We've been asked for a small tracked robot that patrols the rooms of nuclear plants, so that the radiation protection teams don't have to walk in for every reading. We'd build 20 a year. It has to send back a stereo picture and a gamma reading, run for 3 hours on a charge at about 60 W on average, and work with the plants' 24 V chargers. It drives at 0.3 m/s, takes 25 degree ramps, can be parked on them with the power off, and gets over 25 mm door sills. It also carries instruments of up to 1.5 kg on top. The probe is the plants' own, 20 mm across and 55 long, with a USB lead, and should see gammas from all round.

It travels in a 720 x 500 mm trolley and passes under pipes 480 mm above the floor. One person lifts it, so aim for 15 kg. The camera should look out at least 350 mm up, go 40 mm higher when a room needs it, and tilt 40 degrees up and down. Afterwards the robot gets hosed at low pressure and wiped. Tracks that stay contaminated are changed on site with hand tools. If it dies in a hot room, someone drags it out backwards with an 8 mm hook on a pole, at up to 200 N. It needs a stop button at the back and must stop by itself when the radio link drops.

Try to keep our build cost under 6,000 euros without camera and probe. We're an ordinary equipment maker: machining, sheet metal, welding and printing in house, and the usual foundries, moulders, extruders, rubber firms, finishers and electronics assemblers within a day's drive.

**Design reasoning**

**What the rooms ask of it**

I expect about 17 kg, so with its instrument the robot weighs 18.5 kg x 9.81 = 181 N.

- Ramp: 181 x sin 25° = 77 N, or 38 N a track.
- Turning on the spot, with 412 mm of belt on the floor, tracks 408 apart and a friction of 1: 181 x 412 / (4 x 408) = 46 N a track. This governs, not the ramp.
- Head caught on a pipe, mast raised: with its weight midway along the tracks, the robot rears up at 181 x 206 / 453 = 82 N. I take 100 N.
- Towing: 200 N.

**Decisions**

1. **A pack for one patrol.** A 24 V, 8 Ah pack holds 192 Wh, which is 3.2 hours at 60 W. Its 1.5 kg lie on the hull's floor, which keeps the weight low. It charges to 29.4 V. A plant charger made for lead batteries could overcharge it and set it on fire, or leave it part full, so a regulator on the drive board raises or lowers what the charger gives, to 29.4 V at most. At 2 A an empty pack takes some 5 hours. Of 62 W the regulator turns 3 into heat, at an efficiency of 95%; on patrol the computer alone gives off 12.

2. **A raised drive pulley.** Driving the rear wheel would save a pulley. But the gearbox reaches 46 mm below its shaft, and that axle stands only 37.5 above the floor. Turned over, the box would clear the floor by 11.5 mm and sit in every puddle. So the pulley's shaft is 154 up, and the belt runs in a triangle over a front idler, the pulley and a rear wheel, with two road wheels between. The idler's belt is 82 mm across, so a 25 mm sill meets it well below its centre.

3. **Worm gearmotors beside the hull.** A planetary gearmotor wastes less, but needs a brake for parking. Its motor alone is 56 long, where 42 mm lie between hull and drive plate, so it would pierce the hull. A sealed worm unit lies fore and aft in that space. It gives 0.14 N m x 50 x 0.45 = 3.15 N m, taken as 3.1. Twenty teeth of 12.7 mm pitch lay down 254 mm a turn, a radius of 40.4 mm, so each track pulls 77 N lasting and 119 N at the 4.8 N m peak. Turning on the ramp asks at most 38 + 46 = 84 N, for a moment. At an efficiency below a half the worm should hold the robot without a brake.

4. **Belt pull kept out of thin sheet.** Each track hangs on a 10 mm 6061 side plate. Two M6 screws tie it through spacers to cross members inside the hull. The spacers' 11 mm spigots pass 12 mm wall holes filled with polyurethane, so the screws clamp only machined metal. An 8 mm drive plate takes the gearbox's pilot and is dowelled to the side plate. At an estimated 133 N of belt tension, still to be tested, the pulley's two runs pull with 193 and 73 N at peak torque, at most 266 N together; the gearbox is rated for 500. In reverse both runs at the front idler are tight, which makes at most 2 x 193 = 386 N.

5. **Tracks that come off.** The front axle slides in a slot and an M4 screw draws it forward. Loosen the axle's M10 nut, run the axle back some 12 mm, take three screws out of the idler's loose flange, and the belt slips off outward. All wheels run on pairs of sealed stainless bearings, greased for life.

6. **A welded sheet tub.** A cast hull would need a pattern for 20 a year, and 5 mm walls weigh two and a half times as much as 2 mm sheet. So the tub is folded 5052, TIG-welded and coated. Its lids fall 4.3° to shed water. The cheeks beside it stop them 2.5 mm above the rim, which squeezes a 4 mm sponge gasket. Motor and camera leads enter by split glands, and a membrane vent breathes behind the drained prow.

7. **A mast set by hand.** Fixed at full height, the tilted head would reach 485 mm and hit the pipes. A motor would add cost, mass and another seal. Two 20 mm rods slide 50 mm in posts and are held by set screws. Disc springs give the head friction to stay where it's put. A caught head's 100 N bends each rod at its post with 50 N x 147 mm, some 10 MPa, far below 6061's yield; the printed eyes are still to be worked out. The posts stand on a 10 mm deck screwed to the gearboxes.

8. **Probe inside, high and forward.** Outside it would have to be washed. On the front bulkhead its axis is 130 up, above the battery's top at 102. Aluminium 2 mm thick costs little signal, but straight to each side a web of the cheek makes it 12, and the gearmotors and battery behind cast shadows.

9. **A stern that can be hooked.** A 3 mm bumper with a 12 mm hole shields the stop button and main switch. Its ears are weakest at the lower screws: 100 N x 15.5 mm over 13 x 3 mm of metal gives 79 MPa, under half of 5052's yield.

**Making twenty a year without moulds**

- Tub, prow, lids, battery strap, electronics tray and head end plate: 5052, 2 mm; belly tray, front plate and bumper: 3 mm. Laser-cut, and folded where they bend, so bends keep ordinary inside radii.
- Side plates, cheeks and deck: 6061 plate, milled; the pockets that save mass have 6.5 mm corner radii for a stout cutter.
- Drive plates: 8 mm 6061, laser-cut, with a milled bore.
- Wheels, frame spacers, pulley and idler flanges, posts, rods and crossbar: turned 6061. Axles, bearing spacers, end washers and pulley washers: turned 303 stainless.
- Pulleys: sawn from stock toothed bar, turned and broached.
- Cross members and corner blocks: sawn 6061 bar. Lid ribs: sawn 6063 angle.
- Head shell, eyes and probe cradle: printed PA12.
- Gaskets, deck seals and battery pad: cut sponge. Head window: acrylic.
- Drive board: FR4, carrying two bought servo modules and a bought charge regulator.
- Bought: belts, gearmotors, bearings, battery, computer, radio, camera, glands, vent, switches and screws.

**From tub to lids**

1. Weld, leak-test and coat the tub; fit vent and cross members.
2. Add cheeks, prow and belly; hang the gearmotors; fit stern devices, bumper and motor glands.
3. Gun in the sealant, set the frame spacers, and tighten the side plates before it cures.
4. Fit wheels, pulleys and belts, then tension.
5. Build deck, mast and head aside, and lower them onto the gearboxes.
6. Fit computer, radio, board, probe and battery through the lid openings, plug in, try the stop circuit and close. Service goes the same way.

**Against the brief**

- Size: met, for 720 x 500 and 480 high. 648 long from the prow's screw heads to the bumper, 450 over the wheel screws, 435 high with the mast down and the head at its worst tilt.
- Mass, 15 kg: missed. About 17 kg by estimate, to be weighed. Some 2 kg must come out. Side plates, wheels and deck weigh only some 3.3 kg together, so cheeks, pulleys and sheet parts must give too; how thin they can all get has to be worked out, and it costs milling time.
- Speed: met at 24 V, 72 rpm x 254 mm = 0.305 m/s for 0.3. A nearly empty pack gives 21 V, and at full torque at most 0.27 m/s; if a level floor doesn't leave 0.3 either, the motors need a faster winding.
- Three hours on 24 V: to be tested. The 3.2 hours are for a new pack; an old or cold one may fall short, and the worms waste over half the motors' power. It would then need a bigger pack. The charge regulator takes 18 to 36 V, so chargers for lead and for lithium cells both suit. How warm it gets, and whether the plants' chargers start without sensing a battery, is to be tested.
- Ramp: torque suffices; grip needs a friction of 0.47. Grip and parking are to be tested.
- Sill: to be tested. The belts meet it first, but its edge may push them up between the wheels, and the side plates stand only 15 mm above the floor. If they catch, their lower edges must rise.
- Instrument: met for weight. 1.5 kg is 15 N on four M6 screws, on a base plate of its own, which isn't drawn here.
- Camera height: met, 403 level and 381 at full downward tilt for 350, plus 50 of lift for 40.
- Tilt: met, 45° each way for 40°. Beyond about 36° down, or 41° with the mast raised, the middle of the picture is the robot's own lid.
- Gammas from all round: missed. Each gearmotor shades a narrow sector behind, and the battery part of the floor there, so a survey needs two headings. Question to the buyer: will that do, or should the probe go up on the mast, in a washable case with one more seal?
- Picture and gamma reading: wired through the computer to the radio; whether the link carries both out of the rooms is to be tested.
- Hosing and belt change: to be tested.
- Stopping on a lost link: not shown. The controller needs a timeout that stops the motors, and a test of it.
- Stop button: met, at the stern, inside the bumper's edge.
- Towing: met for a level pull, 79 MPa at the worst section. A pole held high also pulls upwards: at the worst angle 100 N x 28.6 mm gives 147 MPa, too near 5052's least yield of some 160, so the ears must be thicker. At a friction of 1 the locked tracks slide at 181 N on the level, but take some 240 up a ramp. Question to the buyer: does any way out climb? If so, the pulleys need a release.
- Cost: not costed; the 6,000 euros must be checked before release. Folded sheet, stock bar, printed shells, bought gearmotors and the hand-set mast serve it.

**Next steps**

Not yet in the model that follows:

1. Lighten the robot and weigh it. Holds up release.
2. Get the buyer's word on the two headings, and on whether any way out climbs. Holds up release until it's given, and longer if the probe has to move or the pulleys have to come free.
3. Thicken the bumper's ears. Holds up release.
4. Give the controller its timeout for a lost link, and test it. Holds up release.

design.py (build123d, millimetres) builds the pieces and their assembly, and ends with product, the parts list, where each made piece names the folder of its shop programs. Its other words: bodies: what moves as one, the first standing still; joins: how the copies of a body hold; joints: a tree, each at 0 in the pose drawn; holds_by: the pair that keeps a setting, or hand, or load; flexible: thin and springy; stops: copies that meet at the end of a range; couples: gears, screws, belts and cables; rolls: how it runs on the floor; cables: drawn only; order: each copy with the way it comes from, and how far; show: about six seconds of the product at work; along: threaded on before the wire is fixed; yearly: how many are made in a year; spec: the ratings, loads, sizes and flows of such a product; drives: what moves each axis; tools: tool points with their payload; unit: two parts of one bought reducer or screw; tolerances: datums, sizes and fits that matter, by piece. Part 1 of 3:

FILE: design.py
"""Tracked nuclear inspection robot. x across, y rearward from the front axle, z up; side -1 is the robot's right."""

from collections import namedtuple
from math import acos, asin, atan2, cos, degrees, hypot, pi, radians, sin, sqrt, tan

from build123d import *


SIDES = (-1, 1)
UP, DOWN, OUT, IN, AFT, FORE = (0, 0, 1), (0, 0, -1), (1, 0, 0), (-1, 0, 0), (0, 1, 0), (0, -1, 0)
PITCH = {3: 0.5, 4: 0.7, 5: 0.8, 6: 1, 8: 1.25, 10: 1.5, 12: 1.5, 20: 1.5}
CLEAR = {3: 3.4, 4: 4.5, 5: 5.5, 6: 6.6, 8: 9}
SINK = {4: 9}  # ISO 10642 heads
Tap = namedtuple("Tap", "at way m depth")  # mouth, the way it opens, thread, length of thread

# Belts and wheels
TRACK_X, BELT_W, BELT_TEETH = 204, 30, 89
BELT_PITCH, TOOTH_H, TOOTH_ROOT, TOOTH_TIP, CORD = 12.7, 2.3, 6.1, 4.4, 0.69  # ISO 5296, pitch H
BELT_BACK, CLEAT_H, CLEAT_ROOT, CLEAT_TIP = 2, 3.2, 7, 4.6
BELT_T = TOOTH_H + BELT_BACK + CLEAT_H
WHEEL_W, FLANGE_T = 40, 4
WHEEL_X = TRACK_X - WHEEL_W / 2
IDLER_D, IDLER_FLANGE_D, IDLER_Y, IDLER_RIM_R = 67, 78, -1, 2.5
ROAD_D, ROAD_FLANGE_D, ROAD_YS = 42, 49, (124, 285)
REAR_D, REAR_FLANGE_D, REAR_Y = 60, 70, 411
IDLER_Z, ROAD_Z, REAR_Z = (BELT_T + d / 2 for d in (IDLER_D, ROAD_D, REAR_D))
AXLES = [(IDLER_Y, IDLER_Z), *((y, ROAD_Z) for y in ROAD_YS), (REAR_Y, REAR_Z)]
WHEEL_BEARING = (10, 26, 8)  # ISO 15: 6000
BEARING_SEAL_D, BEARING_SEAL_SUNK = 22, 0.4
WHEEL_SEATS, WHEEL_LAND_D, WHEEL_MOUTH_D = (8, 24), 22, 27
SEAT_RELIEF = 0.5  # the outboard bearing is pressed by both rings until it meets the spacer, and stays so far off the land
COLLAR_D, COLLAR_W = 21.4, 3  # keeps the spacer near the axis until the axle is in
IDLER_DISH_D, IDLER_SPIGOT_D, IDLER_RECESS_D, IDLER_EYE_D, IDLER_SCREW_R, IDLER_STEP, REAR_DISH_D = 68, 58, 54, 34, 22, 3, 50
TIGHT, PRESS, DOWEL_ROOM, EDGE = 0.01, 0.02, 1, 0.4  # interference of a bearing and of a dowel, the room under a dowel, a lead-in
AXLE_D, FRONT_AXLE_D, AXLE_SHANK_D, AXLE_THREAD = 20, 38, 12, 26
TOMMY_D, TOMMY_Z = 5, 7  # a bar through it holds the axle against its nut
FRONT_SHANK_D, FRONT_FLATS = 16, 12.1  # the front axle's flats run in the slot, and hold it against its nut

# Drives
DRIVE_Y, DRIVE_Z = 329, 154
PULLEY_TEETH, PULLEY_D, PULLEY_FLANGE_D, PULLEY_SPIGOT_D, PULLEY_RECESS_D, PULLEY_HUB = 20, 79.5, 86, 60, 54, 22
GROOVE_W, GROOVE_H, GROOVE_ANGLE, GROOVE_R, GROOVE_TIP_R = 4.3, 3.05, 20, 1.5, 1.6  # ISO 5294, pitch H
BOX_W, BOX_L, BOX_TOP, WORM_DROP, MOTOR_D, MOTOR_L = 42, 68, 26, 25, 40, 56
MOTOR_SEAMS, MOTOR_EDGE = (44, 18), 1.5  # from the gearbox's face
RATIO, WORM_D, WORM_L, GEAR_D, GEAR_W, MOTOR_SHAFT_D, MOTOR_PILOT_D, MOTOR_PILOT_H = 50, 11, 20, 38, 12, 6, 24, 4
BOSS_D, BOSS_H, JOURNAL_D, JOURNAL_START, SHAFT_END_D = 32, 5, 20, 5, 12
BOX_HOLE_Y, BOX_HOLE_ZS, BOX_TOP_HOLES = 26, (8, -38), (4.5, 24)  # from the output's axis
PULLEY_KEY = (4, 16, 2.5)  # DIN 6885: width, length, depth in the shaft
DRIVE_PLATE_T, DRIVE_PLATE_FOOT, FOOT_SCREW_AT = 8, 74, (16, -59)
FOOT_PIN_AT, FOOT_PIN_D, FOOT_PIN_IN = (26, -67), 4, 7

# Side plates
PLATE_X, PLATE_T, PLATE_SKIN = 157, 10, 2.5
NOSE_Y, NOSE_Z, NOSE_R, PLATE_RISE, NOTCH_Y, LEDGE_Z, LEDGE_END = -15, 42, 27, 17.5, 236, 107, 368
SLOT_YS, SLOT_W = (-23, 17), 12.2
FRAME_BORE_D, FRAME_BORE_H = 11.5, 6  # the frame screws' heads lie flush, and find their own place
TENSION_HEAD, TENSION_POCKET_W, TENSION_POCKET_H = 5, 13, 8.8
PLATE_POCKETS = [[(52, 22), (110, 22), (110, 89), (52, 71)], [(138, 22), (229, 22), (229, 138), (117, 103), (117, 69), (173, 69), (173, 43), (138, 43)],
                 [(237, 22), (271, 22), (271, 43), (299, 43), (299, 22), (396, 22), (396, 64), (381, 79), (298, 79), (298, 100), (237, 100)]]
POCKET_R, WINDOW_R = 6.5, 10
MILL_R = 3.2  # inside corners of milled outlines

# Hull
SHEET, THICK_SHEET = 2, 3
HULL_X, HULL_FRONT, HULL_REAR, HULL_Z = 125, -4, 467, 40
CHEEK_T, CHEEK_SKIN, COVER_X, COVER_SCREW_X, COVER_HOLE_D = 10, 2, 136, 130.5, 7
SLOPE, GASKET_GAP = 4.3, 2.5
GASKET_T, GASKET_W, LIP, LIP_STEP, DRAIN, NOTCH_FLARE, DECK_SEAL_PROUD = 4, 5, 11, 14.5, 3, 1, 0.5
LID_RIB, LID_RIB_T, LID_RIB_L, LID_RIB_X, LID_RIB_MID, LID_RIB_GAP = 12, 1.5, 222, 118, 178, 1  # angles under the lids; the middle of the front lid's four is from the prow
PROW_Y, PROW_TOP, PROW_KNEE, PROW_HEEL, PROW_BOTTOM, PROW_EAR = -52, 153, 132, -16, 89, 38
STERN_Y, STERN_TOP, STERN_KNEE, STERN_HEEL = 552, 163, 131, 54
BUMPER_Y, BUMPER_Z, BUMPER_LIP, BUMPER_HALF, BUMPER_EAR, BUMPER_TOP, BUMPER_SCREW_ZS, TOW_HOLE_D = 590, 127, 16, 105, 20, 163, (141, 154), 12
CHEEK_KINK, CHEEK_END, CHEEK_END_Z, REAR_CHEEK_Y, REAR_CHEEK_Z = 45, 264, 154, 366, 68
LID_SCREWS, REAR_LID_SCREWS, PROW_SCREW_Z = (20, 303), (142, 20), 143  # lid screws: from the lid's outer end
PROW_EAR_YS, PROW_KNEE_R = (-7, 26), 6
FLUTE_W, FLUTE_L, FLUTE_H = 4, 11, 0.5  # in the cheek's face, under each lid screw
CHEEK_SCREWS, REAR_CHEEK_SCREWS = [(10, 125), (120, 140), (232, 161)], [(437, 89), (384, 140), (437, 150)]
CHEEK_POCKETS = [[(-25, 112), (2, 112), (2, 152), (-25, 150)], [(18, 108), (82, 108), (112, 117), (112, 160), (18, 153)], [(128, 121), (224, 149), (224, 168), (128, 161)]]
REAR_CHEEK_POCKETS = [[(373, 75), (425, 75), (425, 158), (394, 158), (394, 130), (373, 130)], [(447, 85), (488, 85), (534, 127), (523, 148), (523, 160), (447, 165)]]
BELLY_X, BELLY_FRONT, BELLY_REAR, BELLY_TOP, FRONT_PLATE_TOP, FRONT_FLANGE = 135, -35, 180, 68, 96, -10
BLOCK, BLOCK_Y, BLOCK_SCREW_X, BLOCK_SCREW_Z = (20, 18, 21), -19, 120, 58
MEMBER_YS, MEMBER_W, MEMBER_H, FRAME_SCREW_Z, SPACER_D, BELLY_SCREW_X, STRAP_SCREW_X = (40, 160), 15, 25, 56, 14, 80, 15
MEMBER_GAP, BOND_LINE, SPACER_SPIGOT_D, GLUE_WELL_D = 1, 0.5, 11, 11  # the gap at each end takes up the scatter of the tub's width; gap and bond line hold polyurethane
DECK_Z, DECK_T, DECK_TONGUE, TAB_X, TAB_Y = 183, 10, 11, 100, 345
DECK_POCKET = (112, 66, 7)

# Mast and head
MAST_X, MAST_Y, POST_D, POST_H, POST_SPIGOT, SET_SCREW_DROP = 76, 299, 30, 123, 3, 7
ROD_D, ROD_H, ROD_IN, ROD_PLAY, ROD_SPIGOT_D, ROD_SPIGOT_H, ROD_BORE_D = 20, 128, 103, 0.1, 10, 14, 10
MAST_TRAVEL, ROD_GROOVE_W, ROD_GROOVE_H, SET_SCREW_L = 50, 5, 3, 8
POST_PIN_D, POST_PIN_L, POST_PIN_R, POST_PIN_IN = 3, 10, 7, 4  # a dowel clocks each post, so that its set screw faces the rod's groove
EYE_H, EYE_R, EYE_W, EYE_PIN, EYE_PLAY, BAR_D, BAR_FLAT = 31, 13, 14, 7, 0.2, 28, 11
PIVOT_D, PIVOT_L, PIVOT_THREAD, DISC_H, SPRING_GAP, SHIM_T = 10, 16, 13, 1.15, 0.8, 0.3  # ISO 7379 shoulder screw on a shim and a disc spring
TILT, STOP_D, STOP_R, STOP_OUT, STOP_PLAY, HEAD_SCREW_X, HEAD_SCREW_GRIP = 45, 4, 9.5, 4, 0.4, 40, 13
HEAD_W, HEAD_H, HEAD_FRONT, HEAD_BACK, HEAD_LIFT, HEAD_WALL, HEAD_BEZEL = 182, 52, -22, 32, 15, 3, 8
HEAD_CORNER_R, HEAD_EDGE_R, WINDOW_EDGE_R = 6.5, 2.5, 1.5
RIBS, RIB_PITCH, RIB_W, RIB_H = 11, 12, 2, 2
WINDOW, PANE, CAMERA, CAMERA_SCREW_X = (140, 23), (148, 31, 2), (126, 30, 30), 45
END_SUNK, END_SCREW_DZ, BOOT_D, BOOT_L = 4, 18.5, 17, 11
END_GASKET_T, END_GAP, END_PAD_D, END_PADS = 2, 1.3, 3, (12, 35)  # sponge, free and squeezed; the end plate seats on four pads inside its sealing line
SEAL_T, SEAL_GAP = 1, 0.8  # flat rubber seals, free and squeezed
END_LEDGE, BOOT_HOLE_D = 3, 14  # the camera's plug passes the hole
USB_C, USB_C_GRIP = (8.3, 2.5, 6.5), (12, 6.5, 20)  # USB Type-C plug: shell and moulding
DECK_GLAND = (-105, 325)
GLAND_M, GLAND_THREAD, GLAND_FLATS, GLAND_L, CABLE_D = 20, 10, 24, 18, 6  # the plugs pass the hole

# Inside
BATTERY, STRAP_T, STRAP_W, STRAP_ARM, STRAP_EAR, STRAP_PLAY, PAD_T, PAD_GAP = (180, 96, 60), 2, 50, 30, 16, 0.7, 6, 4
STANDOFF_H, STANDOFF_THREAD = 12, 7
TRAY_SIZE, TRAY_Y, TRAY_POSTS = (226, 92), 412, (212, 56)
BOARD_SIZE, BOARD_T, BOARD_Y, BOARD_POSTS = (200, 80), 1.6, 210, (190, 70)
COMPUTER, COMPUTER_AT, COMPUTER_POSTS = (110, 85, 36), (-42, TRAY_Y), (90, 65)
RADIO, RADIO_AT, RADIO_POSTS = (60, 80, 22), (62, TRAY_Y), (44, 64)
SOCKET_H = 6  # sockets in the units' tops: x, y, width, length
COMPUTER_SOCKETS = {"camera": (-42, -18, 13, 6), "probe": (-42, -30, 13, 6), "power": (42, -30, 10, 8), "serial": (42, -8, 9, 18), "network": (42, 22, 12, 10)}
RADIO_SOCKETS = {"power": (-18, -28, 10, 8), "network": (-14, 22, 12, 10), "antenna": (18, 30, 7, 7)}
PROBE_D, PROBE_L, PROBE_Z, CRADLE_T, CRADLE_PLAY, CRADLE_SCREW, CRADLE_EAR = 20, 55, 130, 2, 0.3, (37, 8), 9  # the probe looks over battery and cross members
VENT_X, VENT_Z, VENT_M, VENT_THREAD, VENT_FLATS, VENT_H, VENT_BORE_D, VENT_NUT_H = 80, 125, 12, 10, 17, 8, 7, 5
MOTOR_GLAND, PANEL_Z, PANEL_D, PANEL_HOLE_D, PANEL_DEPTH, ANTENNA_DEPTH, WHIP_OUT, WHIP_L = (198, 112), 146, 16, 16.2, 28, 14, 17, 90
PANEL_XS = {"Stop button": -50, "Main switch": -95, "Charge socket": 55, "Antenna": 98}  # the middle stays free for the tow hook
BRIDGE_XS, MODULE, MODULE_LIFT, HEADER_PITCH = (-22, 24), (31.8, 43.2, 10), 4, 2.54
REGULATOR, REGULATOR_X = (40, 50, 13), 68
SWITCH_PEG_AT, SWITCH_PEG_D = (-3.2, 6.2), 3  # Molex Mega-Fit header
PLUGS = {"battery": (-80, -32), "switch": (-76, 30), "charge": (-94, 20), "stop": (-43, 33), "computer": (12, 33), "radio": (24, 33), "serial": (84, 32),
         **{f"{name} {lead}": (x + dx, -32) for name, x in zip(("right", "left"), BRIDGE_XS) for lead, dx in (("motor", -9), ("encoder", 7))}}

# Places that follow
CHEEK_X, LID_SCREW_X, WALL_X = HULL_X + CHEEK_T, HULL_X + CHEEK_T / 2, HULL_X - SHEET
FLOOR_Z = HULL_Z + SHEET
TENSION_SEAT = NOSE_Y - NOSE_R + TENSION_HEAD
BELLY_Z = HULL_Z - THICK_SHEET
WORM_X, WORM_Z = HULL_X + BOX_W / 2, DRIVE_Z - WORM_DROP
MOTOR_Y = DRIVE_Y - BOX_L / 2
PULLEY_SEAT = WHEEL_X - HULL_X
KEY_SEAT = PULLEY_SEAT + PULLEY_HUB / 2 - 0.5
JOURNAL_R = (WHEEL_BEARING[0] - 0.01) / 2
AXLE_SHOULDER = WHEEL_X + WHEEL_SEATS[0] - PLATE_X - PLATE_T
AXLE_END = AXLE_SHOULDER + WHEEL_SEATS[1] - WHEEL_SEATS[0] + WHEEL_BEARING[2] - 0.4
ROD_Z = DECK_Z + POST_H - ROD_IN
PIVOT_Z = ROD_Z + ROD_H + EYE_H
BAR_HALF = MAST_X - EYE_W / 2
HEAD_MID = HEAD_LIFT + HEAD_H / 2
CAMERA_Y = HEAD_FRONT + HEAD_BEZEL + 0.5
END_MID = (HEAD_FRONT + HEAD_BEZEL + HEAD_BACK - HEAD_WALL - END_LEDGE) / 2
END_X = -HEAD_W / 2 + END_SUNK
PROBE_Y = HULL_FRONT + SHEET + PROBE_D / 2
MEMBER_TOP = FLOOR_Z + MEMBER_H
BATTERY_Y = sum(MEMBER_YS) / 2
STRAP_TOP = FLOOR_Z + BATTERY[2] + PAD_GAP + STRAP_T
TRAY_Z = BOARD_Z = HULL_Z + STANDOFF_H
LID_L, REAR_LID_L, TAB_L = (run / cos(radians(SLOPE)) for run in (CHEEK_END - PROW_Y, STERN_Y - REAR_CHEEK_Y, REAR_CHEEK_Y - TAB_Y))


def roof(y, up=0):
    """Height of the face that the gaskets lie on, or of one so far above it."""
    return (PROW_TOP + (y - PROW_Y) * tan(radians(SLOPE)) if y < MAST_Y else STERN_TOP + (STERN_Y - y) * tan(radians(SLOPE))) + up / cos(radians(SLOPE))


def on_roof(end, along, up=0):
    """y and z of a place along that face, from the prow (end -1) or the stern (end 1)."""
    y = (PROW_Y if end < 0 else STERN_Y) - end * (along * cos(radians(SLOPE)) - up * sin(radians(SLOPE)))
    return y, roof(y, up)


def grid(size):
    return [(i * size[0] / 2, j * size[1] / 2) for i in SIDES for j in SIDES]


def circle_of(radius, count, first=0):
    return [(radius * cos(radians(first + k * 360 / count)), radius * sin(radians(first + k * 360 / count))) for k in range(count)]


LID_WAY, REAR_LID_WAY = ((0, s * sin(radians(SLOPE)), cos(radians(SLOPE))) for s in SIDES)
PROW_LINE = [on_roof(-1, LIP), (PROW_Y, PROW_TOP), (PROW_Y, PROW_KNEE), (PROW_HEEL, PROW_BOTTOM), (PROW_EAR, PROW_BOTTOM)]
PROW_RADII = [SHEET, PROW_KNEE_R, SHEET]
STERN_LINE = [(HULL_REAR, HULL_Z), (HULL_REAR, STERN_HEEL), (STERN_Y, STERN_KNEE), (STERN_Y, STERN_TOP), on_roof(1, LIP)]
BUMPER_LINE = [(BUMPER_Y, BUMPER_Z - BUMPER_LIP), (BUMPER_Y, BUMPER_Z), (STERN_Y + THICK_SHEET, BUMPER_Z), (STERN_Y + THICK_SHEET, BUMPER_TOP)]
STRAP_LEG, STRAP_TOE = BATTERY[1] / 2 + STRAP_PLAY + STRAP_T, (MEMBER_YS[1] - MEMBER_YS[0] + MEMBER_W) / 2
STRAP_LINE = [(STRAP_TOE, MEMBER_TOP + STRAP_T), (STRAP_LEG, MEMBER_TOP + STRAP_T), (STRAP_LEG, STRAP_TOP),
              (-STRAP_LEG, STRAP_TOP), (-STRAP_LEG, MEMBER_TOP + STRAP_T), (-STRAP_TOE, MEMBER_TOP + STRAP_T)]
STRAP_REACH = BATTERY[0] / 2 + STRAP_PLAY + STRAP_T

CHEEK_TAPS = [*(Tap((LID_SCREW_X, *on_roof(-1, along, GASKET_GAP)), LID_WAY, 6, 10) for along in LID_SCREWS), Tap((COVER_SCREW_X, PROW_Y + SHEET, PROW_SCREW_Z), FORE, 6, 10),
              *(Tap((COVER_SCREW_X, y, PROW_BOTTOM + SHEET), DOWN, 6, 10) for y in PROW_EAR_YS)]
REAR_CHEEK_TAPS = [*(Tap((LID_SCREW_X, *on_roof(1, along, GASKET_GAP)), REAR_LID_WAY, 6, 10) for along in REAR_LID_SCREWS), *(Tap((COVER_SCREW_X, STERN_Y, z), AFT, 6, 11) for z in BUMPER_SCREW_ZS)]
CHEEK_WALL_TAPS, REAR_CHEEK_WALL_TAPS = ([Tap((HULL_X, y, z), IN, 4, 7.1) for y, z in screws] for screws in (CHEEK_SCREWS, REAR_CHEEK_SCREWS))
BOX_HOLES = [(s * BOX_HOLE_Y, z) for z in BOX_HOLE_ZS for s in SIDES]
BOX_WALL_TAPS, BOX_PLATE_TAPS = ([Tap((x, y, z), way, 5, 10) for y, z in BOX_HOLES] for x, way in ((0, IN), (BOX_W, OUT)))
BOX_DECK_TAPS = [Tap((BOX_TOP_HOLES[0], s * BOX_TOP_HOLES[1], BOX_TOP), UP, 4, 10.5) for s in SIDES]
BOX_TAPS = BOX_WALL_TAPS + BOX_PLATE_TAPS + BOX_DECK_TAPS
FRAME_SCREWS = [(y, FRAME_SCREW_Z) for y in MEMBER_YS]
FOOT_SCREWS, FOOT_PINS = ([(DRIVE_Y + s * y, DRIVE_Z + z) for s in SIDES] for y, z in (FOOT_SCREW_AT, FOOT_PIN_AT))
POST_PINS = [(s * (MAST_X - POST_PIN_R), MAST_Y) for s in SIDES]
DECK_SCREWS = [(s * (HULL_X + t.at[0]), DRIVE_Y + t.at[1]) for s in SIDES for t in BOX_DECK_TAPS]
MEMBER_HALF = WALL_X - MEMBER_GAP
MEMBER_TAPS = [*(Tap((s * MEMBER_HALF, 0, FRAME_SCREW_Z - FLOOR_Z), (s, 0, 0), 6, 14) for s in SIDES), *(Tap((s * BELLY_SCREW_X, 0, 0), DOWN, 5, 9) for s in SIDES),
               *(Tap((s * STRAP_SCREW_X, 0, MEMBER_H), UP, 4, 8) for s in SIDES)]
BLOCK_X, BLOCK_Z = BELLY_X - THICK_SHEET, HULL_Z + THICK_SHEET
BLOCK_TAPS = [Tap((BLOCK_SCREW_X - BLOCK_X, 0, 0), DOWN, 5, 7.5), Tap((0, 0, BLOCK_SCREW_Z - BLOCK_Z), OUT, 5, 10.5)]
IDLER_TAPS = [Tap((x, y, WHEEL_W - FLANGE_T - IDLER_STEP), UP, 4, 9.5) for x, y in circle_of(IDLER_SCREW_R, 3)]
HULL_WALL_HOLES = [*((y, z, SPACER_SPIGOT_D + 2 * BOND_LINE) for y, z in FRAME_SCREWS), *((y, z, CLEAR[4]) for y, z in CHEEK_SCREWS + REAR_CHEEK_SCREWS),
                   *((DRIVE_Y + y, DRIVE_Z + z, CLEAR[5]) for y, z in BOX_HOLES), (*MOTOR_GLAND, GLAND_M + 0.3)]
BELLY_SCREWS = [(s * BELLY_SCREW_X, y) for y in MEMBER_YS for s in SIDES]
TRAY_STANDOFFS = [(x, TRAY_Y + y) for x, y in grid(TRAY_POSTS)]
BOARD_HOLES = [*grid(BOARD_POSTS), *((0, s * BOARD_POSTS[1] / 2) for s in SIDES)]
BOARD_STANDOFFS = [(x, BOARD_Y + y) for x, y in BOARD_HOLES]
CRADLE_HOLES = [(s * CRADLE_SCREW[0], -s * CRADLE_SCREW[1]) for s in SIDES]
CRADLE_STANDOFFS = [(x, PROBE_Z - y) for x, y in CRADLE_HOLES]  # x and z on the bulkhead
UNIT_SCREWS = [(at[0] + x, at[1] + y) for at, posts in ((COMPUTER_AT, COMPUTER_POSTS), (RADIO_AT, RADIO_POSTS)) for x, y in grid(posts)]
STANDOFF_D = {3: 4.2, 4: 7.1}  # holes for self-clinching standoffs


# ---------------------------------------------------------------- sketches and cutters

def facing(point, way=UP):
    """A place whose z points that way; its x points up where it can."""
    return Location(Plane(point, x_dir=UP if abs(way[2]) < 1e-6 else OUT, z_dir=way))


def outboard(side, x, y, z):
    return facing((side * x, y, z), (side, 0, 0))


def outline(points, radii=0):
    """A closed outline with a radius at each corner."""
    radii = radii if isinstance(radii, list) else [radii] * len(points)
    with BuildSketch() as sketch:
        with BuildLine():
            Polyline(*points, close=True)
        make_face()
        for point, radius in zip(points, radii):
            if radius:
                fillet(sketch.vertices().sort_by_distance((*point, 0))[0], radius)
    face = sketch.face()
    return face if face.normal_at().Z > 0 else -face


def beside(line, gap):
    """The open line moved to its left."""
    normals = [Vector(a[1] - b[1], b[0] - a[0]).normalized() for a, b in zip(line, line[1:])]
    shifts = [normals[0], *((a + b) / (1 + a.dot(b)) for a, b in zip(normals, normals[1:])), normals[-1]]
    return [(p[0] + gap * n.X, p[1] + gap * n.Y) for p, n in zip(line, shifts)]


def turns(line):
    """The angle at each corner of an open line, positive to the left."""
    headings = [degrees(atan2(b[1] - a[1], b[0] - a[0])) for a, b in zip(line, line[1:])]
    return [(b - a + 180) % 360 - 180 for a, b in zip(headings, headings[1:])]


def folded(line, t, radii=None):
    """Section of a sheet that lies to the left of the line, bent to these inside radii, or to one thickness."""
    bends = list(zip(turns(line), radii or [t] * len(line)))
    near, far = ([r + t * (side * angle > 0) for angle, r in bends] for side in (1, -1))
    return outline([*line, *beside(line, t)[::-1]], [0, *near, 0, 0, *far[::-1], 0])


def half_section(outside, inside=()):
    """Half of a turned piece, from its (radius, z) corners outside and inside, both with z rising."""
    inside = list(inside) or [(0, outside[0][1]), (0, outside[-1][1])]
    return Plane.XZ * outline([*outside, *inside[::-1]])


def drill_depth(m, depth):
    return round(depth + 1.5 * PITCH[m] + 0.3, 1)


def tap_drill(m):
    return {8: 6.8}.get(m, m - PITCH[m])


def tapped(taps, point=0.6):
    """Cutters for blind threads, with the tap drill's hole under them. point: the height of its cone over its radius."""
    cutters = []
    for tap in taps:
        core, deep = tap_drill(tap.m) / 2, drill_depth(tap.m, tap.depth)
        with BuildPart() as cutter:
            revolve(Plane.XZ * outline([(0, 1), (tap.m / 2, 1), (tap.m / 2, -tap.depth), (core, -tap.depth), (core, -deep), (0, -deep - point * core)]), Axis.Z)
        cutters.append(facing(tap.at, tap.way) * cutter.part)
    return cutters


def mirrored(piece):
    with BuildPart() as other:
        add(mirror(piece, Plane.YZ, mode=Mode.PRIVATE))
    return other.part


# ---------------------------------------------------------------- hull

def round_deck(gap, flare=0, proud=0):
    """A line so far outside the deck's section, from the rear lid's gasket down, forward and up to the front lid's."""
    front, rear, z = CHEEK_END - DECK_TONGUE - gap, REAR_CHEEK_Y + DECK_TONGUE + gap, DECK_Z - DECK_T - gap
    return [(rear + flare, roof(rear + flare, proud)), (rear, z), (front, z), (front - flare, roof(front - flare, proud))]


TUB_FRONT, TUB_REAR, WALL_Z = HULL_FRONT + SHEET, HULL_REAR - SHEET, HULL_Z + 2 * SHEET
HULL_ACROSS = [(-HULL_X, HULL_Z + 3 * SHEET), (-HULL_X, HULL_Z), (HULL_X, HULL_Z), (HULL_X, HULL_Z + 3 * SHEET)]
HULL_FLOOR_HOLES = [*((x, y, CLEAR[5]) for x, y in BELLY_SCREWS), *((x, y, STANDOFF_D[4]) for x, y in TRAY_STANDOFFS), *((x, y, STANDOFF_D[3]) for x, y in BOARD_STANDOFFS)]


def hull_wall():
    """Its rear edge follows the inside of the stern."""
    _, heel, knee, top, lip = beside(STERN_LINE, SHEET)
    return outline([(TUB_FRONT, WALL_Z), (TUB_REAR, WALL_Z), heel, knee, top, lip, STERN_LINE[-1], *round_deck(GASKET_GAP, NOTCH_FLARE), (TUB_FRONT, roof(TUB_FRONT))], [0, 0, 2 * SHEET, SHEET, SHEET])


def make_hull():
    """Floor and sides of the black tub that holds battery and electronics. Bulkhead and stern are welded on from outside; the rim presses into the lids' gaskets."""
    with BuildPart() as hull:
        extrude(Plane.XZ.offset(-TUB_FRONT) * folded(HULL_ACROSS, SHEET), TUB_REAR - TUB_FRONT, dir=AFT)
        for x in (-HULL_X, HULL_X - SHEET):
            extrude(Plane.YZ.offset(x) * hull_wall(), SHEET, dir=OUT)
        with BuildSketch(Plane.YZ):
            for y, z, d in HULL_WALL_HOLES:
                with Locations((y, z)):
                    Circle(d / 2)
        extrude(amount=HULL_X, both=True, mode=Mode.SUBTRACT)
        for x, y, d in HULL_FLOOR_HOLES:
            with Locations((x, y, FLOOR_Z)):
                Hole(d / 2, SHEET)
    return hull.part


VENT_HOLE = (VENT_X, VENT_Z, VENT_M + 0.2)


def bulkhead_outline():
    top = roof(HULL_FRONT + SHEET / 2)
    return outline([(-HULL_X, HULL_Z), (HULL_X, HULL_Z), (HULL_X, top), (-HULL_X, top)], [2 * SHEET, 2 * SHEET])


def make_bulkhead():
    """Shuts the tub behind the prow, up to the lid's gasket, and carries probe and vent."""
    with BuildPart() as bulkhead:
        extrude(bulkhead_outline(), SHEET)
        for x, y, d in (VENT_HOLE, *((*at, STANDOFF_D[4]) for at in CRADLE_STANDOFFS)):
            with Locations((x, y, SHEET)):
                Hole(d / 2)
    return bulkhead.part


BELLY_LINE = [(-BELLY_X, BELLY_TOP), (-BELLY_X, BELLY_Z), (BELLY_X, BELLY_Z), (BELLY_X, BELLY_TOP)]
BELLY_FOLD, BELLY_WING_Y, BELLY_WING_Z = FRONT_FLANGE + THICK_SHEET, BELLY_FRONT + THICK_SHEET + 0.5, HULL_Z + 2 * THICK_SHEET + 1
BELLY_WALL_HOLES = [*((y, z, SPACER_D + 1) for y, z in FRAME_SCREWS), (BLOCK_Y, BLOCK_SCREW_Z, CLEAR[5] + 0.5)]
BELLY_FLOOR_HOLES = [(x, y, CLEAR[5] + 0.5) for x, y in (*BELLY_SCREWS, *((s * BLOCK_SCREW_X, BLOCK_Y) for s in SIDES))]
BELLY_WINDOWS = [(0, 100, 220, 90), (0, 10, 220, 30)]  # x, y, width, length


def make_belly_tray():
    with BuildPart() as tray:
        extrude(Plane.XZ.offset(-BELLY_FOLD) * folded(BELLY_LINE, THICK_SHEET), BELLY_REAR - BELLY_FOLD, dir=AFT)
        with BuildSketch(Plane.XY.offset(BELLY_Z)):
            with Locations((0, BELLY_FRONT)):
                Rectangle(2 * BELLY_X, FRONT_FLANGE - BELLY_FRONT, align=(Align.CENTER, Align.MIN))
                Rectangle(2 * BELLY_X - 4 * THICK_SHEET, BELLY_FOLD - BELLY_FRONT, align=(Align.CENTER, Align.MIN))
        extrude(amount=THICK_SHEET)
        with Locations(*((s * (BELLY_X - THICK_SHEET / 2), BELLY_WING_Y, BELLY_WING_Z) for s in SIDES)):
            Box(THICK_SHEET, BELLY_FOLD - BELLY_WING_Y, BELLY_TOP - BELLY_WING_Z, align=(Align.CENTER, Align.MIN, Align.MIN))
        with BuildSketch(Plane.YZ):
            for y, z, d in BELLY_WALL_HOLES:
                with Locations((y, z)):
                    Circle(d / 2)
        extrude(amount=BELLY_X, both=True, mode=Mode.SUBTRACT)
        for x, y, d in BELLY_FLOOR_HOLES:
            with Locations((x, y, HULL_Z)):
                Hole(d / 2, THICK_SHEET)
        with BuildSketch(Plane.XY.offset(BELLY_Z)):
            for x, y, width, length in BELLY_WINDOWS:
                with Locations((x, y)):
                    RectangleRounded(width, length, WINDOW_R)
        extrude(amount=THICK_SHEET, mode=Mode.SUBTRACT)
    return tray.part


FRONT_PLATE_LINE = [(BELLY_FRONT, FRONT_PLATE_TOP), (BELLY_FRONT, HULL_Z), (FRONT_FLANGE, HULL_Z)]
FRONT_PLATE_R = 4


def make_front_plate():
    with BuildPart() as plate:
        extrude(Plane.YZ * folded(FRONT_PLATE_LINE, THICK_SHEET), BELLY_X, both=True)
        fillet(plate.edges().filter_by(Axis.Y).group_by(Axis.Z)[-1], FRONT_PLATE_R)
        with Locations(*((s * BLOCK_SCREW_X, BLOCK_Y, BLOCK_Z) for s in SIDES)):
            Hole((CLEAR[5] + 0.5) / 2, THICK_SHEET)
    return plate.part


def make_corner_block():
    """Ties the front plate to the belly tray."""
    with BuildPart() as block:
        Box(*BLOCK, align=(Align.MAX, Align.CENTER, Align.MIN))
        add(tapped(BLOCK_TAPS), mode=Mode.SUBTRACT)
    return block.part


MEMBER_RELIEF = 2.5
MEMBER_OUTLINE = [(-MEMBER_HALF + MEMBER_RELIEF, 0), (MEMBER_HALF - MEMBER_RELIEF, 0), (MEMBER_HALF, MEMBER_RELIEF), (MEMBER_HALF, MEMBER_H), (-MEMBER_HALF, MEMBER_H), (-MEMBER_HALF, MEMBER_RELIEF)]
MEMBER_WINDOWS, MEMBER_WINDOW_H = [(-47.5, 52), (47.5, 52)], 15  # x, length


def make_cross_member():
    """Carries the pull of the side plates across the hull. It ends clear of the folded walls, and the frame spacers bear on its ends."""
    with BuildPart() as member:
        extrude(Plane.XZ * outline(MEMBER_OUTLINE), MEMBER_W / 2, both=True)
        with BuildSketch(Plane.XZ):
            for x, length in MEMBER_WINDOWS:
                with Locations((x, MEMBER_H / 2)):
                    SlotOverall(length, MEMBER_WINDOW_H)
        extrude(amount=MEMBER_W, both=True, mode=Mode.SUBTRACT)
        with Locations(*(facing((s * BELLY_SCREW_X, 0, 0), DOWN) for s in SIDES)):
            Hole(GLUE_WELL_D / 2, BOND_LINE)
        add(tapped(MEMBER_TAPS), mode=Mode.SUBTRACT)
    return member.part


def cheek_outline():
    """Its top edge carries the lid, and so sets the gasket's squeeze."""
    _, top, knee, heel, _ = beside(PROW_LINE, SHEET)
    return outline([on_roof(-1, LIP_STEP, GASKET_GAP), on_roof(-1, LIP_STEP, -SHEET), top, knee, heel, (CHEEK_KINK, heel[1]), (CHEEK_END, CHEEK_END_Z), (CHEEK_END, roof(CHEEK_END, GASKET_GAP))],
                   [0, MILL_R, 2.5, PROW_KNEE_R + 1, 2.5, 40, 0, 0])


def rear_cheek_outline():
    heel = HULL_REAR + (REAR_CHEEK_Z - STERN_HEEL) * (STERN_Y - HULL_REAR) / (STERN_KNEE - STERN_HEEL)
    return outline([(REAR_CHEEK_Y, roof(REAR_CHEEK_Y, GASKET_GAP)), (REAR_CHEEK_Y, REAR_CHEEK_Z), (heel, REAR_CHEEK_Z), (STERN_Y, STERN_KNEE), (STERN_Y, roof(STERN_Y, GASKET_GAP))], [0, 4, 4, 4, 0])


def cheek_flutes():
    """Half of each stands above the cheek's edge."""
    with BuildSketch() as sketch:
        with Locations(*(on_roof(-1, along, GASKET_GAP) for along in LID_SCREWS)):
            SlotOverall(2 * FLUTE_L, FLUTE_W, rotation=90 + SLOPE)
    return sketch.sketch


def make_left_cheek():
    with BuildPart() as cheek:
        extrude(Plane.YZ.offset(HULL_X) * cheek_outline(), CHEEK_T)
        for pocket in CHEEK_POCKETS:
            extrude(Plane.YZ.offset(HULL_X) * outline(pocket, POCKET_R), CHEEK_T - CHEEK_SKIN, mode=Mode.SUBTRACT)
        extrude(Plane.YZ.offset(CHEEK_X) * cheek_flutes(), FLUTE_H, dir=IN, mode=Mode.SUBTRACT)
        add(tapped(CHEEK_TAPS), mode=Mode.SUBTRACT)
        add(tapped(CHEEK_WALL_TAPS, point=0), mode=Mode.SUBTRACT)  # flat-bottomed behind the polished face
    return cheek.part


def make_right_cheek():
    return mirrored(make_left_cheek())


def make_left_rear_cheek():
    with BuildPart() as cheek:
        extrude(Plane.YZ.offset(HULL_X) * rear_cheek_outline(), CHEEK_T)
        for pocket in REAR_CHEEK_POCKETS:
            extrude(Plane.YZ.offset(HULL_X) * outline(pocket, POCKET_R), CHEEK_T - CHEEK_SKIN, mode=Mode.SUBTRACT)
        add(tapped(REAR_CHEEK_TAPS), mode=Mode.SUBTRACT)
        add(tapped(REAR_CHEEK_WALL_TAPS, point=0), mode=Mode.SUBTRACT)  # flat-bottomed behind the polished face
    return cheek.part


def make_right_rear_cheek():
    return mirrored(make_left_rear_cheek())


EAR_X = HULL_X + 0.5


def make_prow():
    """A fairing ahead of the tub. It drains along the bulkhead."""
    with BuildPart() as prow:
        extrude(Plane.YZ * folded(PROW_LINE, SHEET, PROW_RADII), COVER_X, both=True)
        with Locations((0, HULL_FRONT - DRAIN, PROW_BOTTOM)):
            Box(2 * EAR_X, PROW_EAR - HULL_FRONT + DRAIN, SHEET, align=(Align.CENTER, Align.MIN, Align.MIN), mode=Mode.SUBTRACT)
        with Locations(*(facing((s * t.at[0], *t.at[1:]), t.way) for s in SIDES for t in CHEEK_TAPS[2:])):
            Hole(COVER_HOLE_D / 2, SHEET + 0.5)
    return prow.part


def make_stern():
    with BuildPart() as stern:
        extrude(Plane.YZ * folded(STERN_LINE, SHEET), HULL_X, both=True)
        fillet(stern.edges().filter_by(Axis.Y).group_by(Axis.Z)[0], 2 * SHEET)
        with Locations(*(facing((x, STERN_Y, PANEL_Z), AFT) for x in PANEL_XS.values())):
            Hole(PANEL_HOLE_D / 2, SHEET)  # for M16 panel devices
    return stern.part


BUMPER_X, BUMPER_FRONT = COVER_SCREW_X + BUMPER_EAR / 2, STERN_Y + 2 * THICK_SHEET + 1
TOW_HOLE_Y = (BUMPER_FRONT + BUMPER_Y) / 2 - THICK_SHEET
BUMPER_CORNER = [(BUMPER_X, BUMPER_FRONT + 9), (BUMPER_HALF, BUMPER_Y - 3 * THICK_SHEET)]


def make_bumper():
    """A shelf under the stern's devices, which meets a wall or pipe before they do; its hole takes a tow hook."""
    with BuildPart() as bumper:
        extrude(Plane.YZ * folded(BUMPER_LINE, THICK_SHEET), BUMPER_X, both=True)
        with BuildSketch():
            with Locations((0, STERN_Y)):
                Rectangle(2 * (BUMPER_X - BUMPER_EAR), 2 * (BUMPER_FRONT - STERN_Y))
            for s in SIDES:
                add(outline([(s * x, y) for x, y in (*BUMPER_CORNER, (BUMPER_HALF, BUMPER_Y), (BUMPER_X, BUMPER_Y))]))
            with Locations((0, TOW_HOLE_Y)):
                Circle(TOW_HOLE_D / 2)
        extrude(amount=BUMPER_TOP, mode=Mode.SUBTRACT)
        with Locations(*(facing((s * COVER_SCREW_X, STERN_Y + THICK_SHEET, z), AFT) for s in SIDES for z in BUMPER_SCREW_ZS)):
            Hole(COVER_HOLE_D / 2, THICK_SHEET)
    return bumper.part


LID_HOLES, REAR_LID_HOLES = ([(s * LID_SCREW_X, along) for s in SIDES for along in screws] for screws in (LID_SCREWS, REAR_LID_SCREWS))


def make_lid():
    with BuildPart() as lid:
        with BuildSketch():
            RectangleRounded(2 * COVER_X, LID_L, 2, align=(Align.CENTER, Align.MIN))
            with Locations(*LID_HOLES):
                Circle(COVER_HOLE_D / 2, mode=Mode.SUBTRACT)
        extrude(amount=SHEET)
    return lid.part


def make_rear_lid():
    half = [(COVER_X, 0), (COVER_X, REAR_LID_L), (TAB_X, REAR_LID_L), (TAB_X, REAR_LID_L + TAB_L)]
    with BuildPart() as lid:
        extrude(outline([*half, *((-x, y) for x, y in half[::-1])], [2, 2, 2, 6, 6, 2, 2, 2]), SHEET)
        with Locations(*((x, y, SHEET) for x, y in REAR_LID_HOLES)):
            Hole(COVER_HOLE_D / 2)
    return lid.part


def make_lid_rib():
    """Bonded under a lid beside its gasket, so that the edge between two screws lifts by less than 0.3 at 1 kPa."""
    with BuildPart() as rib:
        with BuildSketch(Plane.YZ):
            Rectangle(LID_RIB, LID_RIB_T, align=Align.MIN)
            Rectangle(LID_RIB_T, LID_RIB, align=Align.MIN)
        extrude(amount=LID_RIB_L / 2, both=True)
    return rib.part


def gasket(lid_length, bar=None):
    """Soft closed-cell sponge, 10 kPa at a quarter's squeeze, stuck under a lid inside its screws; at its free thickness."""
    start, end = LIP - GASKET_W - 1, lid_length - 1
    with BuildPart() as frame:
        with BuildSketch():
            with Locations((0, (start + end) / 2)):
                RectangleRounded(2 * HULL_X, end - start, 1)
                RectangleRounded(2 * (HULL_X - GASKET_W), end - start - 2 * GASKET_W, 2, mode=Mode.SUBTRACT)
            if bar:
                with Locations((0, bar)):
                    Rectangle(2 * HULL_X, GASKET_W)
        extrude(amount=GASKET_T)
    return frame.part


def make_lid_gasket():
    return gasket(LID_L, (HULL_FRONT + SHEET / 2 - PROW_Y) / cos(radians(SLOPE)))


def make_rear_gasket():
    return gasket(REAR_LID_L)


DECK_FRONT, DECK_REAR, TONGUE_X = CHEEK_END + 2.5, REAR_CHEEK_Y - 2.5, HULL_X - 0.5
DECK_HALF = [(TONGUE_X, CHEEK_END - DECK_TONGUE), (TONGUE_X, DECK_FRONT), (CHEEK_X, DECK_FRONT), (CHEEK_X, DECK_REAR), (TONGUE_X, DECK_REAR), (TONGUE_X, REAR_CHEEK_Y + DECK_TONGUE)]
DECK_POCKET_Y, DECK_REBATE_Y = 305, DRIVE_Y - BOX_L / 2 - 4


def deck_outline():
    radii = [2, MILL_R, 1, 1, MILL_R, 2]
    return outline([*DECK_HALF, *((-x, y) for x, y in DECK_HALF[::-1])], radii + radii[::-1])


def deck_rebate(side):
    """Room for the gearbox under the deck's end."""
    return outline([(side * TONGUE_X, DECK_REBATE_Y), (side * (CHEEK_X + 10), DECK_REBATE_Y), (side * (CHEEK_X + 10), DECK_REAR + 10), (side * TONGUE_X, DECK_REAR + 10)], [MILL_R, 0, 0, 0])


def deck_ledges():
    """The two sloping seats for the gaskets, each in the frame of its lid."""
    front, rear = LID_L + 0.5, REAR_LID_L + 0.5
    wide, tab = CHEEK_X + 10, TAB_X + 1
    return [outline([(-wide, front - 25), (wide, front - 25), (wide, front), (-wide, front)]),
            outline([(-wide, rear - 25), (wide, rear - 25), (wide, rear), (tab, rear), (tab, rear + TAB_L + 0.5), (-tab, rear + TAB_L + 0.5), (-tab, rear), (-wide, rear)], [0, 0, 0, 1, 6.5, 6.5, 1, 0])]


LID_SEAT = Location((0, PROW_Y, PROW_TOP), (SLOPE, 0, 0))
REAR_LID_SEAT = Location((0, STERN_Y, STERN_TOP)) * Rot(0, 0, 180) * Rot(SLOPE, 0, 0)


def make_deck():
    under = Plane.XY.offset(DECK_Z - DECK_T)
    with BuildPart() as deck:
        extrude(under * deck_outline(), DECK_T)
        for side in SIDES:
            extrude(under * deck_rebate(side), DRIVE_Z + BOX_TOP - DECK_Z + DECK_T, mode=Mode.SUBTRACT)
        with BuildSketch(under):
            with Locations((0, DECK_POCKET_Y)):
                RectangleRounded(*DECK_POCKET[:2], POCKET_R)
        extrude(amount=DECK_POCKET[2], mode=Mode.SUBTRACT)
        for seat, ledge in zip((LID_SEAT, REAR_LID_SEAT), deck_ledges()):
            extrude(seat * ledge, DECK_T, mode=Mode.SUBTRACT)
        with Locations(*((s * MAST_X, MAST_Y, DECK_Z) for s in SIDES)):
            Hole(CLEAR[8] / 2)
            Hole(ROD_D / 2, POST_SPIGOT)
        chamfer(deck.edges(Select.LAST).group_by(Axis.Z)[-1], EDGE)
        with Locations(*((x, y, DECK_Z) for x, y in DECK_SCREWS)):
            CounterSinkHole(CLEAR[4] / 2, SINK[4] / 2, counter_sink_angle=90)
        with Locations(*((x, y, DECK_Z - POST_SPIGOT) for x, y in POST_PINS)):
            Hole((POST_PIN_D - PRESS) / 2, POST_PIN_IN + DOWEL_ROOM)
        with Locations((*DECK_GLAND, DECK_Z)):
            Hole(GLAND_M / 2)  # M20 x 1.5 for the gland, which is screwed in from below
    return deck.part


def make_deck_seal():
    """Sponge like the lids' gaskets, stuck round each end of the deck; the notch in the hull's side squeezes it, and its ends stand up into those gaskets. At its free thickness."""
    give = (GASKET_T - GASKET_GAP) / 2
    with BuildPart() as seal:
        extrude(outline([*round_deck(GASKET_GAP + give, NOTCH_FLARE, DECK_SEAL_PROUD), *round_deck(-give, 0, DECK_SEAL_PROUD)[::-1]], [0, 1, 1]), GASKET_W)
    return seal.part


# ---------------------------------------------------------------- tracks

def side_plate_outline():
    bottom, rise = NOSE_Z - NOSE_R, radians(PLATE_RISE)
    crest = (NOSE_Y - NOSE_R * sin(rise), NOSE_Z + NOSE_R * cos(rise))
    tail_r = REAR_Z - bottom
    lean = atan2(LEDGE_Z - REAR_Z, LEDGE_END - REAR_Y) - acos(tail_r / hypot(LEDGE_END - REAR_Y, LEDGE_Z - REAR_Z))
    tail = (REAR_Y + tail_r * cos(lean), REAR_Z + tail_r * sin(lean))
    peak = (NOTCH_Y, crest[1] + (NOTCH_Y - crest[0]) * tan(rise))
    with BuildSketch() as sketch:
        with BuildLine():
            Line((NOSE_Y, bottom), (REAR_Y, bottom))
            ThreePointArc((REAR_Y, bottom), (REAR_Y + tail_r, REAR_Z), tail)
            Polyline(tail, (LEDGE_END, LEDGE_Z), (NOTCH_Y, LEDGE_Z), peak, crest)
            ThreePointArc(crest, (NOSE_Y - NOSE_R, NOSE_Z), (NOSE_Y, bottom))
        make_face()
        for corner in ((LEDGE_END, LEDGE_Z), (NOTCH_Y, LEDGE_Z), peak):
            fillet(sketch.vertices().sort_by_distance((*corner, 0))[0], MILL_R)
    return sketch.face()


def tension_slot():
    with BuildSketch() as sketch:
        with Locations((sum(SLOT_YS) / 2, IDLER_Z)):
            SlotCenterToCenter(SLOT_YS[1] - SLOT_YS[0], SLOT_W)
    return sketch.face()


def tension_pocket():
    """Takes the head of the screw that draws the front axle forward."""
    with BuildSketch() as sketch:
        with Locations((TENSION_SEAT, IDLER_Z)):
            RectangleRounded(2 * TENSION_HEAD + 2, TENSION_POCKET_W, 2.7, align=(Align.MAX, Align.CENTER))
    return sketch.face()


def make_left_side_plate():
    inner = Plane.YZ.offset(PLATE_X)
    with BuildPart() as plate:
        extrude(inner * side_plate_outline(), PLATE_T, dir=OUT)
        extrude(inner * tension_slot(), PLATE_T, dir=OUT, mode=Mode.SUBTRACT)
        chamfer(plate.faces().sort_by(Axis.X)[-1].inner_wires()[0].edges(), EDGE)
        for pocket in PLATE_POCKETS:
            extrude(inner * outline(pocket, POCKET_R), PLATE_T - PLATE_SKIN, mode=Mode.SUBTRACT)
        with Locations(*(outboard(1, PLATE_X + PLATE_T, y, z) for y, z in AXLES[1:])):
            CounterSinkHole(AXLE_SHANK_D / 2, AXLE_SHANK_D / 2 + EDGE, PLATE_T, 90)
        with Locations(*(outboard(1, PLATE_X + PLATE_T, y, z) for y, z in FRAME_SCREWS)):
            CounterBoreHole(COVER_HOLE_D / 2, FRAME_BORE_D / 2, FRAME_BORE_H, PLATE_T)
        with Locations(*(outboard(1, PLATE_X + PLATE_T, y, z) for y, z in FOOT_SCREWS)):
            Hole(3, PLATE_T)  # M6
        with Locations(*(outboard(1, PLATE_X + PLATE_T, y, z) for y, z in FOOT_PINS)):
            Hole((FOOT_PIN_D - PRESS) / 2, FOOT_PIN_IN + DOWEL_ROOM)
        extrude(inner * tension_pocket(), TENSION_POCKET_H, dir=OUT, mode=Mode.SUBTRACT)
        with Locations(facing((PLATE_X + PLATE_T / 2, TENSION_SEAT, IDLER_Z), FORE)):
            Hole(CLEAR[4] / 2, SLOT_YS[0] - TENSION_SEAT)  # for the tension screw
    return plate.part


def make_right_side_plate():
    return mirrored(make_left_side_plate())


def tube(outside_d, inside_d, length, edge=0.3):
    r, bore = outside_d / 2, inside_d / 2
    return [(r - edge, 0), (r, edge), (r, length - edge), (r - edge, length)], [(bore, 0), (bore, length)]


def turned(outside, inside=()):
    with BuildPart() as piece:
        revolve(half_section(outside, inside), Axis.Z)
    return piece.part


SPACER_SPIGOT, SPACER_BODY = 2 * MEMBER_GAP + SHEET, tube(SPACER_D, CLEAR[6], PLATE_X - MEMBER_HALF)
FRAME_SPACER = [(SPACER_SPIGOT_D / 2 - 0.3, 0), (SPACER_SPIGOT_D / 2, 0.3), (SPACER_SPIGOT_D / 2, SPACER_SPIGOT), (SPACER_D / 2, SPACER_SPIGOT), *SPACER_BODY[0][2:]], SPACER_BODY[1]
END_WASHER_T = 3
END_WASHER, PULLEY_WASHER = tube(14, 6.4, END_WASHER_T), tube(20, 4.3, END_WASHER_T)
SPACER_L = WHEEL_SEATS[1] - WHEEL_SEATS[0] - WHEEL_BEARING[2]
SPACER_END = [(6.7, 0), (7, 0.3), (7, (SPACER_L - COLLAR_W) / 2), (COLLAR_D / 2, (SPACER_L - COLLAR_W) / 2)]
BEARING_SPACER = [*SPACER_END, *((r, SPACER_L - z) for r, z in SPACER_END[::-1])], [(WHEEL_BEARING[0] / 2 + 0.1, z) for z in (0, SPACER_L)]


def make_frame_spacer():
    """Its spigot passes the hull's wall in a ring of polyurethane, so the frame screw clamps only machined metal."""
    return turned(*FRAME_SPACER)


def make_bearing_spacer():
    return turned(*BEARING_SPACER)


def make_end_washer():
    return turned(*END_WASHER)


def make_pulley_washer():
    return turned(*PULLEY_WASHER)

def axle_profile(body_d, shank_d):
    shank, journal, body, step = shank_d / 2 - 0.02, JOURNAL_R, body_d / 2, WHEEL_X - PLATE_X - PLATE_T - 1
    collar = [(body, step - 0.5), (body - 0.5, step), (AXLE_D / 2, step)] if body_d > AXLE_D else []
    return [(4, -AXLE_THREAD), (5, 1 - AXLE_THREAD), (5, -PLATE_T - 2), (4, -PLATE_T - 2), (4, 1 - PLATE_T), (shank - 0.5, 1 - PLATE_T), (shank, 1.5 - PLATE_T), (shank, 0), (body - 0.3, 0), (body, 0.3), *collar,
            (AXLE_D / 2, AXLE_SHOULDER - 4), (7, AXLE_SHOULDER - 1), (7, AXLE_SHOULDER), (journal, AXLE_SHOULDER), (journal, AXLE_END - 0.5), (journal - 0.5, AXLE_END)]


AXLE_TAP = Tap((0, 0, AXLE_END), UP, 6, 10.5)


def make_axle():
    with BuildPart() as axle:
        revolve(half_section(axle_profile(AXLE_D, AXLE_SHANK_D)), Axis.Z)
        add(tapped([AXLE_TAP]), mode=Mode.SUBTRACT)
        with Locations(facing((0, 0, TOMMY_Z), FORE)):
            Hole(TOMMY_D / 2)
    return axle.part


def make_front_axle():
    with BuildPart() as axle:
        revolve(half_section(axle_profile(FRONT_AXLE_D, FRONT_SHANK_D)), Axis.Z)
        add(tapped([AXLE_TAP]), mode=Mode.SUBTRACT)
        with Locations(*((s * (FRONT_FLATS + FRONT_SHANK_D) / 2, 0, -PLATE_T / 2) for s in SIDES)):
            Box(FRONT_SHANK_D, FRONT_SHANK_D, PLATE_T, mode=Mode.SUBTRACT)
        with Locations((0, 0, -PLATE_T / 2)):
            Cylinder(2, FRONT_SHANK_D + 1, rotation=(90, 0, 0), mode=Mode.SUBTRACT)  # M4 for the tension screw
    return axle.part


def flanged(barrel_d, flange_d):
    """One flange and the start of the barrel, bevelled to lead the belt in."""
    r = flange_d / 2
    return [(r - 1, 0), (r, 1), (r, FLANGE_T - 1), (r - 2, FLANGE_T), (barrel_d / 2, FLANGE_T)]


def wheel_seat(dish, relief=0):
    """From one face in to the land between the bearings."""
    seat, mouth, start, end = (WHEEL_BEARING[1] - TIGHT) / 2, WHEEL_MOUTH_D / 2, WHEEL_SEATS[0], WHEEL_SEATS[0] + WHEEL_BEARING[2] + relief
    return [*dish, (mouth, start - 0.5), (seat, start), (seat, end), (WHEEL_LAND_D / 2, end)]


def wheel_bore(inner_dish, outer_dish):
    return [*wheel_seat(inner_dish), *((r, WHEEL_W - z) for r, z in wheel_seat(outer_dish, SEAT_RELIEF)[::-1])]


def both_ends(half):
    return [*half, *((r, WHEEL_W - z) for r, z in half[::-1])]


ROAD_DISH, REAR_DISH = [(WHEEL_MOUTH_D / 2 + 0.5, 0), (WHEEL_MOUTH_D / 2, 0.5)], [(REAR_DISH_D / 2 + 1, 0), (REAR_DISH_D / 2, 1), (REAR_DISH_D / 2, 5), (WHEEL_MOUTH_D / 2, 5)]
ROAD_WHEEL = both_ends(flanged(ROAD_D, ROAD_FLANGE_D)), wheel_bore(ROAD_DISH, ROAD_DISH)
REAR_WHEEL = both_ends(flanged(REAR_D, REAR_FLANGE_D)), wheel_bore(REAR_DISH, REAR_DISH)
IDLER_END, IDLER_FLOOR = WHEEL_W - FLANGE_T - 0.2, WHEEL_W - FLANGE_T - IDLER_STEP
FRONT_IDLER = ([*flanged(IDLER_D, IDLER_FLANGE_D), (IDLER_D / 2, IDLER_END - 0.5), (IDLER_D / 2 - 0.5, IDLER_END)],
               [*wheel_bore([(IDLER_DISH_D / 2 + 1, 0), (IDLER_DISH_D / 2, 1), (IDLER_DISH_D / 2, 2), (REAR_DISH_D / 2, 2), (REAR_DISH_D / 2, 7), (WHEEL_MOUTH_D / 2, 7)], []),
                (WHEEL_MOUTH_D / 2, IDLER_FLOOR), (IDLER_SPIGOT_D / 2, IDLER_FLOOR), (IDLER_SPIGOT_D / 2, IDLER_END - 0.4), (IDLER_SPIGOT_D / 2 + 0.4, IDLER_END)])
IDLER_FLANGE = ([(IDLER_SPIGOT_D / 2 - 0.45, -IDLER_STEP), (IDLER_SPIGOT_D / 2 - 0.05, 0.4 - IDLER_STEP), (IDLER_SPIGOT_D / 2 - 0.05, 0), (IDLER_FLANGE_D / 2 - 2, 0), (IDLER_FLANGE_D / 2, 1),
                 (IDLER_FLANGE_D / 2, FLANGE_T)],
                [(IDLER_EYE_D / 2, -IDLER_STEP), (IDLER_EYE_D / 2, FLANGE_T - IDLER_STEP), (IDLER_RECESS_D / 2, FLANGE_T - IDLER_STEP), (IDLER_RECESS_D / 2, FLANGE_T - 1), (IDLER_RECESS_D / 2 + 1, FLANGE_T)])


def make_road_wheel():
    return turned(*ROAD_WHEEL)


def make_rear_wheel():
    return turned(*REAR_WHEEL)


def make_front_idler():
    with BuildPart() as idler:
        revolve(half_section(*FRONT_IDLER), Axis.Z)
        add(tapped(IDLER_TAPS), mode=Mode.SUBTRACT)
    return idler.part


def make_idler_flange():
    """Comes off for a change of belt."""
    with BuildPart() as flange:
        revolve(half_section(*IDLER_FLANGE), Axis.Z)
        fillet(flange.edges().filter_by(GeomType.CIRCLE).group_by(Axis.Z)[-1].sort_by(SortBy.RADIUS)[-1], IDLER_RIM_R)
        with Locations(*((*t.at[:2], FLANGE_T - IDLER_STEP) for t in IDLER_TAPS)):
            CounterSinkHole(CLEAR[4] / 2, SINK[4] / 2, counter_sink_angle=90)
    return flange.part


def belt_path():
    """The cord's way round pulley, front idler and rear wheel: its length, and a function of the distance from the pulley's top that gives point and outward normal."""
    wheels = [(Vector(DRIVE_Y, DRIVE_Z), PULLEY_D / 2 + CORD), (Vector(IDLER_Y, IDLER_Z), IDLER_D / 2 + TOOTH_H + CORD), (Vector(REAR_Y, REAR_Z), REAR_D / 2 + TOOTH_H + CORD)]
    legs, angle = [], pi / 2
    for (a, ra), (b, rb) in zip(wheels, wheels[1:] + wheels[:1]):
        leave = atan2(b.Y - a.Y, b.X - a.X) - pi / 2 + asin((ra - rb) / (b - a).length)
        wrap = (leave - angle) % (2 * pi)
        legs += [(a, ra, angle, wrap * ra, True), (a, ra, leave, sqrt((b - a).length ** 2 - (ra - rb) ** 2), False)]
        angle = leave
    legs.append((*wheels[0], angle, (pi / 2 - angle) % (2 * pi) * wheels[0][1], True))
    length = sum(leg[3] for leg in legs)

    def place(distance):
        distance %= length
        for centre, radius, start, run, curved in legs:
            if distance <= run + 1e-9:
                bearing = start + curved * distance / radius
                normal = Vector(cos(bearing), sin(bearing))
                return centre + normal * radius + Vector(-normal.Y, normal.X) * (0 if curved else distance), normal
            distance -= run

    return length, place
